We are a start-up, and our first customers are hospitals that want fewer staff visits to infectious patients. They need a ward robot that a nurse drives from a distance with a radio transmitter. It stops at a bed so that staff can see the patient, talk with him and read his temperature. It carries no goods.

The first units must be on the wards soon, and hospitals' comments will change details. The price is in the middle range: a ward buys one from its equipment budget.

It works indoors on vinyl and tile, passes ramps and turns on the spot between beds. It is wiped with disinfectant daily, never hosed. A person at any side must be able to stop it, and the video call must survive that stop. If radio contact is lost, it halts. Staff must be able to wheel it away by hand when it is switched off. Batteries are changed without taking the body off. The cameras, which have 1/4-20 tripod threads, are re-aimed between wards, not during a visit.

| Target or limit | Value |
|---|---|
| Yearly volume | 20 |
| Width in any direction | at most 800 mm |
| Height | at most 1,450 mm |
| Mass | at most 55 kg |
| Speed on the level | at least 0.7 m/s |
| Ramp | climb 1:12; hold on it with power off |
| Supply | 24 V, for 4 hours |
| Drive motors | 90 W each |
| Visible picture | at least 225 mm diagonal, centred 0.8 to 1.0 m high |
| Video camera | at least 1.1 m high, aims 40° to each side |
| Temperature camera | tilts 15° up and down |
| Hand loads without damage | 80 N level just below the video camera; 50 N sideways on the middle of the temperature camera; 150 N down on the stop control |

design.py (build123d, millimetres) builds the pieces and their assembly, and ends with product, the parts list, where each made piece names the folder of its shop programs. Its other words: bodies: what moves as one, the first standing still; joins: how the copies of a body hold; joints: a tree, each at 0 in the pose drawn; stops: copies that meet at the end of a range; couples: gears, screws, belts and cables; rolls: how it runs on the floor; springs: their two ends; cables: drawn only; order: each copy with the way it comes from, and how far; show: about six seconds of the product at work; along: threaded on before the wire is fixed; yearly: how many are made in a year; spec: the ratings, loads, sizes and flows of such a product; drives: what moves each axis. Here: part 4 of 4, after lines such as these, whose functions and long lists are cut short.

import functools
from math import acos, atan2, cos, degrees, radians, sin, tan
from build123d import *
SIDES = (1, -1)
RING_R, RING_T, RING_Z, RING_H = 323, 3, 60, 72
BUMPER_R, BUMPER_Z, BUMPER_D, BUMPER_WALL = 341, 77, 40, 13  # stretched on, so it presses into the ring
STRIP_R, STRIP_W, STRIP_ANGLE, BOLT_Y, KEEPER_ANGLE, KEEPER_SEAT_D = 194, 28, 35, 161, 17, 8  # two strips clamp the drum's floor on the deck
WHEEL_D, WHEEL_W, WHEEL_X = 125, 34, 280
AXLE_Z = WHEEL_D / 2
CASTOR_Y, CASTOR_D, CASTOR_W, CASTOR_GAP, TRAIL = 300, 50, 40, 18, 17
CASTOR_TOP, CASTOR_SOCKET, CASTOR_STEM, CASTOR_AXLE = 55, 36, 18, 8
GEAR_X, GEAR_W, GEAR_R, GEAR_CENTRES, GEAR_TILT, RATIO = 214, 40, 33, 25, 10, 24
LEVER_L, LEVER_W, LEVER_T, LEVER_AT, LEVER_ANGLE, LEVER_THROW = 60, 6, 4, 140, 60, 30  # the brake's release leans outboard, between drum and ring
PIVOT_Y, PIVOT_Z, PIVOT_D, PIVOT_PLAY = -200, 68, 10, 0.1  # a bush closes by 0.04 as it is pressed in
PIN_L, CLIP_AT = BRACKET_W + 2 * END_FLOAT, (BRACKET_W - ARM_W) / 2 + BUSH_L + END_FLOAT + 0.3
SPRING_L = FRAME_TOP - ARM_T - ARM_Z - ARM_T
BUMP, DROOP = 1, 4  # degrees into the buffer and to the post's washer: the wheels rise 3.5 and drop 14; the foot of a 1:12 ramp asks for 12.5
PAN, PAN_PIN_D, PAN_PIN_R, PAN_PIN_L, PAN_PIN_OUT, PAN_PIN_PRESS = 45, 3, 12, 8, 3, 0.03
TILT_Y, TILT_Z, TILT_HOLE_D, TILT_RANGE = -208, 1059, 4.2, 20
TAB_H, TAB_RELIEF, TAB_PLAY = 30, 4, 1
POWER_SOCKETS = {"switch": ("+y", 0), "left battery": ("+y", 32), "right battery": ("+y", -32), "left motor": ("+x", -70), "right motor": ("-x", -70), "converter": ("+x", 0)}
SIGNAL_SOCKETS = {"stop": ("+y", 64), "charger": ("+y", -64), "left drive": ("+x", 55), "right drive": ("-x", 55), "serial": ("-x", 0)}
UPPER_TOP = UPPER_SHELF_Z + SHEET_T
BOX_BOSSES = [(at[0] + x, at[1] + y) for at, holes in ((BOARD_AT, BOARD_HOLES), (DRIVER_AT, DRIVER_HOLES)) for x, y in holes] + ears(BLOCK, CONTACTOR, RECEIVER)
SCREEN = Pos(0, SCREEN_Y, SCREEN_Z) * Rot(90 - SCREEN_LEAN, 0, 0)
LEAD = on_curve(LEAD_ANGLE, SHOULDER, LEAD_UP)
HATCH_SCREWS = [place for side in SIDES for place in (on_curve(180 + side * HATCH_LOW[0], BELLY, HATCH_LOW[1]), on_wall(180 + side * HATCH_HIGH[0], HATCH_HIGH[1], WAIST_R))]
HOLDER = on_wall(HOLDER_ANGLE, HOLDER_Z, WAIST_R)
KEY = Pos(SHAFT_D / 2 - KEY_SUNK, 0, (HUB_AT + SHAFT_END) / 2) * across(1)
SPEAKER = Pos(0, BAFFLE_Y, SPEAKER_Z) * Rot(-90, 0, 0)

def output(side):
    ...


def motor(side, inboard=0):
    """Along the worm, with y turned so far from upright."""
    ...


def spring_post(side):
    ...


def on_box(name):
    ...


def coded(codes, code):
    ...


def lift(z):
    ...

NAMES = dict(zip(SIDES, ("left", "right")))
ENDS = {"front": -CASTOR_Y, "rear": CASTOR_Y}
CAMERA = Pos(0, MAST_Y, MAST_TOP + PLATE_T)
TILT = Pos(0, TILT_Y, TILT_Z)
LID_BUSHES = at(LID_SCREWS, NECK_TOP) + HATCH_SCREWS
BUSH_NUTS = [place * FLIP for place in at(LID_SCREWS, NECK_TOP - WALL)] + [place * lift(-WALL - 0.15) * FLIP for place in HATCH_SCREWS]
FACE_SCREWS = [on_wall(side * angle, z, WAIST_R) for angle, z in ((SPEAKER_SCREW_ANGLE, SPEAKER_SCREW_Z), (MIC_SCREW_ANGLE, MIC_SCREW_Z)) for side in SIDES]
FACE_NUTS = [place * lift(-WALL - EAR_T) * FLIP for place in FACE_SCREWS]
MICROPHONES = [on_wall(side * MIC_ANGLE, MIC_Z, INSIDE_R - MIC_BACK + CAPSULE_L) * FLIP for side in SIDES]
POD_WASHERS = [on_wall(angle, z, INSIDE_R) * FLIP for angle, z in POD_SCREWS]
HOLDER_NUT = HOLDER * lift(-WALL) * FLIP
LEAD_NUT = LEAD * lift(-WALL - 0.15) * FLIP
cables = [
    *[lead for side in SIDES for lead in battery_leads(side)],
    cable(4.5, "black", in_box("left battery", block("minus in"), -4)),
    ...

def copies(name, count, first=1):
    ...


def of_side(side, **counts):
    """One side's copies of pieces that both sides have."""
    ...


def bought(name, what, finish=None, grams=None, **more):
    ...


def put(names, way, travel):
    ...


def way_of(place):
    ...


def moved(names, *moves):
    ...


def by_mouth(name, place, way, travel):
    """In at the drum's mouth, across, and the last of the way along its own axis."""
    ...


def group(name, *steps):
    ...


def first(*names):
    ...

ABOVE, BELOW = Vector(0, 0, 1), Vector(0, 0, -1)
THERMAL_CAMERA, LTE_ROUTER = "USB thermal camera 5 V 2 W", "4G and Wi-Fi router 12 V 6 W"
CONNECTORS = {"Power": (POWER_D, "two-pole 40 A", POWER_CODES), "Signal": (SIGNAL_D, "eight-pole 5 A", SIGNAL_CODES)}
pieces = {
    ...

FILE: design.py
    **bought("Aerial", LTE_ROUTER, "#e4e2e6 plastic", 14),
    **bought("Face screw", "ISO7380 M5x20", "white paint"),
    **{name: {"bought": size} for size, names in {
        "ISO7040 M10": ["Castor nut"], "ISO7040 M6": ["Deck nut", "Post nut"], "ISO7040 M5": ["Face nut"], "ISO10511 M4": ["Holder nut"], "ISO4035 M10x1": ["Bush nut"],
        "DIN6799 8": ["Pivot clip"], "ISO2338 3x8": ["Pan pin", "Aim pin"], "INSERT M4x6": ["Screen insert", "Panel insert"],
        "CLINCH M4": ["Clinch nut", "Keeper nut"], "CLINCH M6": ["Drum nut"], "ISO4017 M4x25": ["Tilt screw"],
        "ISO7089 M6": ["Post washer"], "ISO7089 M5": ["Hatch washer"], "ISO7089 M4": ["Screen washer", "Panel washer"],
        "ISO10642 M3x10": ["Depth screw"], "ISO10642 M5x16": ["Plate screw"],
        "ISO4762 M6x20": ["Wheel screw", "Drum bolt", "Rack screw"], "ISO4762 M6x16": ["Clamp screw", "Shelf screw"],
        "ISO4762 M5x30": ["Gearbox screw"], "ISO4762 M5x8": ["Pole screw"],
        "ISO4762 M4x12": ["Panel screw"], "ISO4762 M4x14": ["Backing screw"], "ISO4762 M4x35": ["Screen screw"],
        "ISO7380 M6x12": ["Stop screw"], "ISO7380 M6x20": ["Deck screw"], "ISO7380 M5x16": ["Hatch screw"],
        "ISO7380 M4x8": ["Unit screw"], "ISO7380 M4x10": ["Box screw", "Keeper screw"], "ISO7380 M4x16": ["Holder screw"],
        "TAPPING 2.9x9.5": ["Board screw", "Cover screw", "Speaker screw", "Back screw"],
    }.items() for name in names},
}

bodies = {"frame": [], "swing frame": ["Torsion bar-1"]}
joints = [{"name": "springing", "type": "hinge", "on": "frame", "moves": "swing frame", "at": [0, PIVOT_Y, PIVOT_Z], "axis": [1, 0, 0], "range": [-DROOP, BUMP]}]
drives, couples, springs, stops = [], [], [], []
joins = [  # MIG welds on the frame; contact adhesive on foam and rubber; double-sided tape on the speaker's film
    *[["Base ring-1", copy, "weld"] for copy in ("Ring hoop-1", *copies("Rail", 2), *copies("Castor plate", 2))],
    *[[tube, rail, "weld"] for tube in copies("Cross tube", 2) for rail in copies("Rail", 2)],
    *[[plate, "Cross tube-1", "weld"] for plate in copies("Ballast plate", 2)],
    ["Bumper-1", "Base ring-1", "glue"], ["Battery pad-1", "Battery bar-1", "glue"], ["Lid gasket-1", "Mast backing-1", "glue"], ["Speaker film-1", "Speaker baffle-1", "glue"],
    ["Display gasket-1", "Screen back-1", "glue"],
    ["Charging plug-1", "Plug holder-1", "rests"], ["Pan pin-1", "Camera-1", "press"], ["Aim pin-1", "Knuckle-1", "press"],
    ["Microphone-1", "Left microphone cup-1", "press"], ["Microphone-2", "Right microphone cup-1", "press"],
    *[[copy, host, "press"] for names, host in (
        (copies("Lid bush", len(LID_BUSHES)), "Drum-1"), (copies("Clinch nut", 4), "Lower shelf-1"), (copies("Clinch nut", 6, 5), "Upper shelf-1"),
        *[(of_side(end, Drum_nut=3, Keeper_nut=2), f"Clamp strip-{k}") for k, end in enumerate(SIDES, 1)],
        *[([f"Pole boot-{k}", f"Pole boot-{k + 2}"], f"Battery-{k}") for k in (1, 2)],
        (copies("Screen insert", 4), "Screen back-1"), (copies("Panel insert", 4), "Rear panel-1"),  # melted in with a hot iron
    ) for copy in names],
]
weld_steps, drive_steps, pivot_steps = [], [], []

for side, name in NAMES.items():
    k, arm, out = SIDES.index(side) + 1, f"{name.capitalize()} swing arm-1", Vector(side, 0, 0)
    fixed = of_side(side, Gearbox_case=1, Gearbox_cap=1, Output_bearing=2, Shaft_seal=1, Motor_stator=1, Rotor_bearing=3, Brake=1, Encoder=1)
    bushes = copies({"left": "Thrust bush", "right": "Pivot bush"}[name], 2)
    bodies["swing frame"] += [arm, *fixed, *bushes, *of_side(side, Arm_gusset=1, Gearbox_lock_washer=4, Gearbox_screw=4)]
    bodies[f"{name} wheel"] = of_side(side, Output_shaft=1, Thrust_washer=1, Key=1, Wheel_hub=1, Tyre=1, Wheel_washer=1, Wheel_screw=1)
    bodies[f"{name} rotor"], bodies[f"{name} brake lever"] = [f"Motor rotor-{k}"], [f"Brake lever-{k}"]
    joints += [
        {"name": f"{name} wheel", "type": "hinge", "on": "swing frame", "moves": f"{name} wheel", "at": [side * WHEEL_X, 0, AXLE_Z], "axis": [1, 0, 0]},
        {"name": f"{name} rotor", "type": "hinge", "on": "swing frame", "moves": f"{name} rotor", "at": list(motor(side).position), "axis": list(way_of(motor(side)))},
        {
            "name": f"{name} brake release", "type": "hinge", "on": "swing frame", "moves": f"{name} brake lever", "at": list((motor(side) * lift(LEVER_AT)).position), "axis": list(way_of(motor(side)) * side),
            "range": [0, LEVER_THROW], "holds_by": [f"Brake lever-{k}", f"Brake-{k}"],
        },
    ]
    # 90 W at 3000 rpm is 0.286 N m; through 24:1 at 75 % that is 5.1 N m at 125 rpm, or 0.82 m/s
    drives.append({"joint": f"{name} wheel", "by": [f"Motor stator-{k}", f"Motor rotor-{k}"], "rated": 5.1, "peak": 13, "speed": 750, "brake": True})
    couples.append({"follows": f"{name} rotor", "drive": f"{name} wheel", "ratio": RATIO, "between": [f"Motor rotor-{k}", f"Output shaft-{k}"], "unit": True})
    springs.append({"copy": f"Spring-{k}", "from": ["frame", list(spring_post(side).position)], "to": ["swing frame", list((spring_post(side) * lift(SPRING_L)).position)]})
    stops += [{"joint": "springing", "at": BUMP, "between": [arm, f"Buffer-{k}"]}, {"joint": "springing", "at": -DROOP, "between": [arm, f"Stop washer-{k}"]}]
    stops += [{"joint": f"{name} brake release", "at": end, "between": [f"Brake lever-{k}", f"Brake-{k}"]} for end in (0, LEVER_THROW)]
    joins += [[f"Wheel bracket-{k}", f"Rail-{k}", "weld"], [f"Spring post-{k}", f"Wheel bracket-{k}", "weld"], [f"Arm gusset-{k}", arm, "weld"], ["Torsion bar-1", arm, "weld"]]
    joins += [[f"Tyre-{k}", f"Wheel hub-{k}", "glue"], [f"Buffer-{k}", f"Spring post-{k}", "press"], *[[bush, arm, "press"] for bush in bushes]]
    joins += [[f"Wheel screw-{k}", f"Output shaft-{k}", "glue"], [f"Stop screw-{k}", f"Spring post-{k}", "glue"]]  # medium thread-locking compound, 9 N m
    weld_steps += [put(arm, out, 20), put(f"Arm gusset-{k}", (0, 1, 0), 90)]
    drive_steps += [
        *[put(bush, (end, 0, 0), 15) for bush, end in zip(bushes, SIDES)],
        put([*fixed, f"Output shaft-{k}", f"Motor rotor-{k}", f"Brake lever-{k}"], out, 40), put(of_side(side, Gearbox_lock_washer=4), -out, 70), put(of_side(side, Gearbox_screw=4), -out, 90),
        put(f"Thrust washer-{k}", out, 30), put(f"Key-{k}", way_of(output(side) * KEY), 60), group(f"{name} tyred wheel", first(f"Wheel hub-{k}"), put(f"Tyre-{k}", out, 45)),
        put(f"@{name} tyred wheel", out, 45), put(f"Wheel washer-{k}", out, 30), put(f"Wheel screw-{k}", out, 40),
    ]
    pivot_steps += [
        moved(f"Pivot pin-{k}", -out * (PIN_L + 3), BELOW * 100), moved(f"Pivot clip-{k}", (0, -35, 0), BELOW * 100),
        put(f"Stop washer-{k}", BELOW, 60), put(f"Stop screw-{k}", BELOW, 70),
    ]

for k, (name, y) in enumerate(ENDS.items(), 1):
    bodies[f"{name} castor"], bodies[f"{name} castor wheel"] = [f"Castor body-{k}"], [f"Castor wheel-{k}"]
    joints += [
        {"name": f"{name} swivel", "type": "hinge", "on": "frame", "moves": f"{name} castor", "at": [0, y, CASTOR_TOP], "axis": [0, 0, 1]},
        {"name": f"{name} castor wheel", "type": "hinge", "on": f"{name} castor", "moves": f"{name} castor wheel", "at": [0, y - TRAIL, CASTOR_D / 2], "axis": [1, 0, 0]},
    ]

THERMAL_PARTS = ["Thermal camera-1", *copies("Thermal grip", 2), "Thermal window-1"]
bodies["camera"], bodies["thermal camera"] = ["Camera-1", "Lens-1", "Pan pin-1", "Camera knob-1"], [*THERMAL_PARTS, "Knuckle-1", "Aim pin-1", "Tripod screw-1"]
joints += [
    {"name": "camera pan", "type": "hinge", "on": "frame", "moves": "camera", "at": list(CAMERA.position), "axis": [0, 0, 1], "range": [-PAN, PAN], "holds_by": ["Camera knob-1", "Mast plate-1"]},
    {"name": "thermal tilt", "type": "hinge", "on": "frame", "moves": "thermal camera", "at": list(TILT.position), "axis": [1, 0, 0], "range": [-TILT_RANGE, TILT_RANGE], "holds_by": ["Fork-1", "Knuckle-1"]},
]
stops += [{"joint": "camera pan", "at": end * PAN, "between": ["Pan pin-1", "Mast plate-1"]} for end in SIDES]
stops += [{"joint": "thermal tilt", "at": end * TILT_RANGE, "between": ["Knuckle-1", "Fork-1"]} for end in SIDES]

FRONT, OUT_OF_SCREEN = Vector(0, -1, 0), way_of(SCREEN)
THROUGH_HATCH = -FRONT * (2 * RING_R)
SOCKETS = [(kind, f"{code}-{k}", place) for kind, (_, _, codes) in CONNECTORS.items() for code in codes for k, place in enumerate(coded(codes, code), 1)]

SOCKET_NUTS = [(f"{kind} nut-{k}", on_box(name)) for kind, names in (("Power", POWER_SOCKETS), ("Signal", SIGNAL_SOCKETS)) for k, name in enumerate(names, 1)]
order = [
    first("Base ring-1"), put("Ring hoop-1", ABOVE, 45), put(copies("Castor plate", 2), BELOW, 20), put(copies("Rail", 2), ABOVE, 60), put(copies("Cross tube", 2), ABOVE, 60), put(copies("Ballast plate", 2), BELOW, 20),
    put(copies("Wheel bracket", 2), ABOVE, 75), put(copies("Spring post", 2), BELOW, 55), put("Bumper-1", BELOW, 50),
    *[put([f"Castor {part}-{k}" for part in ("stem", "body", "wheel")], BELOW, 35) for k in (1, 2)], put(copies("Castor nut", 2), ABOVE, 75),
    group("swing frame", first("Torsion bar-1"), *weld_steps, *drive_steps), put(copies("Buffer", 2), BELOW, 70), put(copies("Spring", 2), BELOW, 70), put("@swing frame", BELOW, 100), *pivot_steps,
    put("Deck-1", ABOVE, 50), put("Battery tray-1", ABOVE, 50), put(copies("Deck screw", 2), ABOVE, 70), put(copies("Deck nut", 2), BELOW, 90),
    put([*copies("Rack post", 4), "Clamp post-1"], ABOVE, 40), put([*copies("Rack screw", 4), "Clamp screw-1"], BELOW, 125),
    group(
        "lower shelf", first("Lower shelf-1"), put(copies("Clinch nut", 4), BELOW, 10),
        group(
            "control box", first("Control box-1"),
            *[put(f"{kind} socket {code}", way_of(place), 30) for kind, code, place in SOCKETS], *[moved(nut, way_of(place) * -12, ABOVE * 50) for nut, place in SOCKET_NUTS],
        ),
        put("@control box", ABOVE, 20), put(copies("Box screw", 4), ABOVE, 90),
        put(["Controller board-1", "Motor driver-1", "Terminal block-1", "Contactor-1", "Receiver-1"], ABOVE, 80), put(copies("Board screw", len(BOX_BOSSES)), ABOVE, 85),
        put("Box cover-1", ABOVE, 15), put(copies("Cover screw", 4), ABOVE, 15),
    ),
    put("@lower shelf", ABOVE, 20), put(copies("Shelf post", 4), ABOVE, 110),
    group("upper shelf", first("Upper shelf-1"), put(copies("Clinch nut", 6, 5), BELOW, 10), put(["Computer-1", "Converter-1", "Amplifier-1"], ABOVE, 15), put(copies("Unit screw", 6), ABOVE, 50)),
    put("@upper shelf", ABOVE, 20), put(copies("Shelf screw", 4), ABOVE, 65),
    *[put(f"{kind} plug {code}", way_of(place), 40) for kind, code, place in SOCKETS if abs(way_of(place).X) > 0.5],
    group(
        "screen", first("Screen frame-1"), put("Display-1", -OUT_OF_SCREEN, 20),
        group("screen back", first("Screen back-1"), put(copies("Screen insert", 4), -OUT_OF_SCREEN, 12), put("Display gasket-1", OUT_OF_SCREEN, 10)), put("@screen back", -OUT_OF_SCREEN, 20), put(copies("Back screw", 4), -OUT_OF_SCREEN, 16),
    ),
    group("speaker", first("Speaker baffle-1"), put("Speaker film-1", FRONT, 40), put("Speaker-1", -FRONT, 30), put(copies("Speaker screw", 4), -FRONT, 75)),
    *[group(f"{name} microphone", first(f"{name.capitalize()} microphone cup-1"), put(f"Microphone-{k}", way_of(place), 30)) for k, (name, place) in enumerate(zip(NAMES.values(), MICROPHONES), 1)],
    group(
        "rear panel", first("Rear panel-1"), *[put(copy, way_of(place), 25) for copy, place in zip(copies("Panel insert", 4), POD_WASHERS)],
        put(["Fuse holder-1", "Main switch-1"], -FRONT, 55), put(copies("Panel nut", 2), FRONT, 55),
    ),
    *[group(f"clamp strip {k}", first(f"Clamp strip-{k}"), put(of_side(end, Drum_nut=3, Keeper_nut=2), ABOVE, 10)) for k, end in enumerate(SIDES, 1)],
    group(
        "drum", first("Drum-1"),
        *[moved(f"@clamp strip {k}", ABOVE * 30, FRONT * end * (BOLT_Y - 20), BELOW * 60) for k, end in enumerate(SIDES, 1)], put(copies("Keeper screw", 4), BELOW, 20),
        *[put(f"Lid bush-{k}", way_of(place), 70) for k, place in enumerate(LID_BUSHES, 1)],
        *[by_mouth(f"Bush nut-{k}", place, way_of(place), 30) for k, place in enumerate(BUSH_NUTS, 1)],
        by_mouth("@speaker", SPEAKER, -FRONT, 40),
        *[by_mouth(f"@{name} microphone", place, way_of(place), 25) for name, place in zip(NAMES.values(), MICROPHONES)],
        *[put(copy, way_of(place), 60) for copy, place in zip(copies("Face screw", 4), FACE_SCREWS)],
        *[by_mouth(copy, place, way_of(place), 110) for copy, place in zip(copies("Face nut", 4), FACE_NUTS)],
        put("Screen saddle-1", OUT_OF_SCREEN, 50), put("@screen", OUT_OF_SCREEN, 50), by_mouth("Screen backing-1", SCREEN, -OUT_OF_SCREEN, 30),
        by_mouth(copies("Screen washer", 4), SCREEN, -OUT_OF_SCREEN, 30), by_mouth(copies("Screen screw", 4), SCREEN, -OUT_OF_SCREEN, 50),
        put("@rear panel", -FRONT, 60),
        *[by_mouth(f"Panel {part}-{k}", place, way_of(place), 70) for part in ("washer", "screw") for k, place in enumerate(POD_WASHERS, 1)],
        put("Lead gland-1", way_of(LEAD), 90), by_mouth("Lead nut-1", LEAD_NUT, way_of(LEAD_NUT), 20),
        put("Plug holder-1", way_of(HOLDER), 40), put("Holder screw-1", way_of(HOLDER), 50), by_mouth("Holder nut-1", HOLDER_NUT, way_of(HOLDER_NUT), 20),
    ),
    put("@drum", ABOVE, UPPER_TOP), put(copies("Drum washer", 6), BELOW, 110), put(copies("Drum bolt", 6), BELOW, 130),
    *[step for k in (1, 2) for step in (
        group(
            f"battery {k}", first(f"Battery-{k}"), put([f"Ring terminal-{k}", f"Main fuse-{k}"], ABOVE, 30),
            put([f"Pole screw-{k}", f"Pole screw-{k + 2}"], ABOVE, 30), put([f"Pole boot-{k}", f"Pole boot-{k + 2}"], ABOVE, 30),
        ),
        moved(f"@battery {k}", ABOVE * (TAB_H + 12), THROUGH_HATCH),
    )],
    group("battery bar", first("Battery bar-1"), put("Battery pad-1", BELOW, 15)), moved("@battery bar", ABOVE * 35, THROUGH_HATCH), moved("Bar knob-1", ABOVE * 40, THROUGH_HATCH),
    *[put(f"{kind} plug {code}", -FRONT, RING_R) for kind, code, place in SOCKETS if way_of(place).Y > 0.5],
    put("Hatch cover-1", -FRONT, 170), *[put(f"Hatch {part}-{k}", way_of(place), 30) for part in ("washer", "screw") for k, place in enumerate(HATCH_SCREWS, 1)],
    group(
        "thermal head", first("Knuckle-1"), put("Aim pin-1", ABOVE, 12), put(THERMAL_PARTS, ABOVE, 10), put("Tripod screw-1", BELOW, 30),
        put("Fork-1", BELOW, 30), put("Tilt screw-1", (-1, 0, 0), 60), put("Tilt nut-1", (1, 0, 0), 40), put(copies("Fork seal", 2), BELOW, 10),
    ),
    *[group(f"mast leg {k}", first(f"Mast post-{k}"), put(f"Post foot-{k}", BELOW, 20)) for k in (1, 2)],
    group(
        "lid", first("Lid-1"), put(["Button seal-1", *copies("Gland seal", 4), *copies("Foot seal", 2), *copies("Router pad", 2)], ABOVE, 35), put("Stop button-1", ABOVE, 80), put("Panel nut-3", BELOW, 55),
        put("Mast backing-1", BELOW, 55), put("Lid gasket-1", BELOW, 55), put(copies("Lid gland", 4), ABOVE, 45), put(copies("Gland nut", 4), BELOW, 50),
        *[put(f"@mast leg {k}", ABOVE, 50) for k in (1, 2)], put(copies("Post washer", 2), BELOW, 50), put(copies("Post nut", 2), BELOW, 50),
        put("@thermal head", ABOVE, 210), put(["Router-1", *copies("Aerial", 2)], ABOVE, 210), put(copies("Backing screw", 4), BELOW, 60),
        put("Mast plate-1", ABOVE, 70), put(copies("Plate screw", 2), ABOVE, 80),
        group("camera", first("Camera-1"), put("Lens-1", FRONT, 12), put("Pan pin-1", BELOW, 12)), put("@camera", ABOVE, 70), moved("Camera knob-1", BELOW * 16, FRONT * 150),
    ),
    moved("Depth camera-1", -FRONT * 100, ABOVE * 60), put(copies("Depth screw", 2), ABOVE, 20),
    put("@lid", ABOVE, 50), put(copies("Lid washer", 6), ABOVE, 280), put(copies("Lid screw", 6), ABOVE, 290),
    moved("Charging plug-1", ABOVE * 40, way_of(HOLDER) * 80),
]

product = {
    "name": "Ward robot",
    "yearly": 20,
    "pieces": pieces,
    "bodies": bodies,
    "joins": joins,
    "joints": joints,
    "drives": drives,
    "couples": couples,
    "springs": springs,
    "stops": stops,
    "rolls": {"along": [0, -1, 0], "wheels": [["left wheel", "Tyre-1"], ["right wheel", "Tyre-2"], ["front castor wheel", "Castor wheel-1"], ["rear castor wheel", "Castor wheel-2"]]},
    "cables": cables,
    "order": order,
    "show": [
        {"move": {"roll": -250}, "seconds": 1.2},
        {"move": {"front swivel": 180, "rear swivel": 180}, "seconds": 0.6},
        {"move": {"roll": 600}, "seconds": 2},
        {"move": {"camera pan": 35, "thermal tilt": -18}, "seconds": 1},
        {"move": {"camera pan": -30, "thermal tilt": 12}, "seconds": 1.2},
    ],
    "spec": {
        "grams": 54000,
        "size": [2 * BUMPER_R + BUMPER_D, 2 * BUMPER_R + BUMPER_D, 1298], "volts": 24, "watts": 90, "run_hours": 4,
        "loads": [
            {"on": "Mast plate-1", "newtons": 80, "way": [0, 1, 0]}, {"on": "Thermal camera-1", "newtons": 50, "way": [1, 0, 0]}, {"on": "Stop button-1", "newtons": 150, "way": [0, 0, -1]},
        ],
    },
}
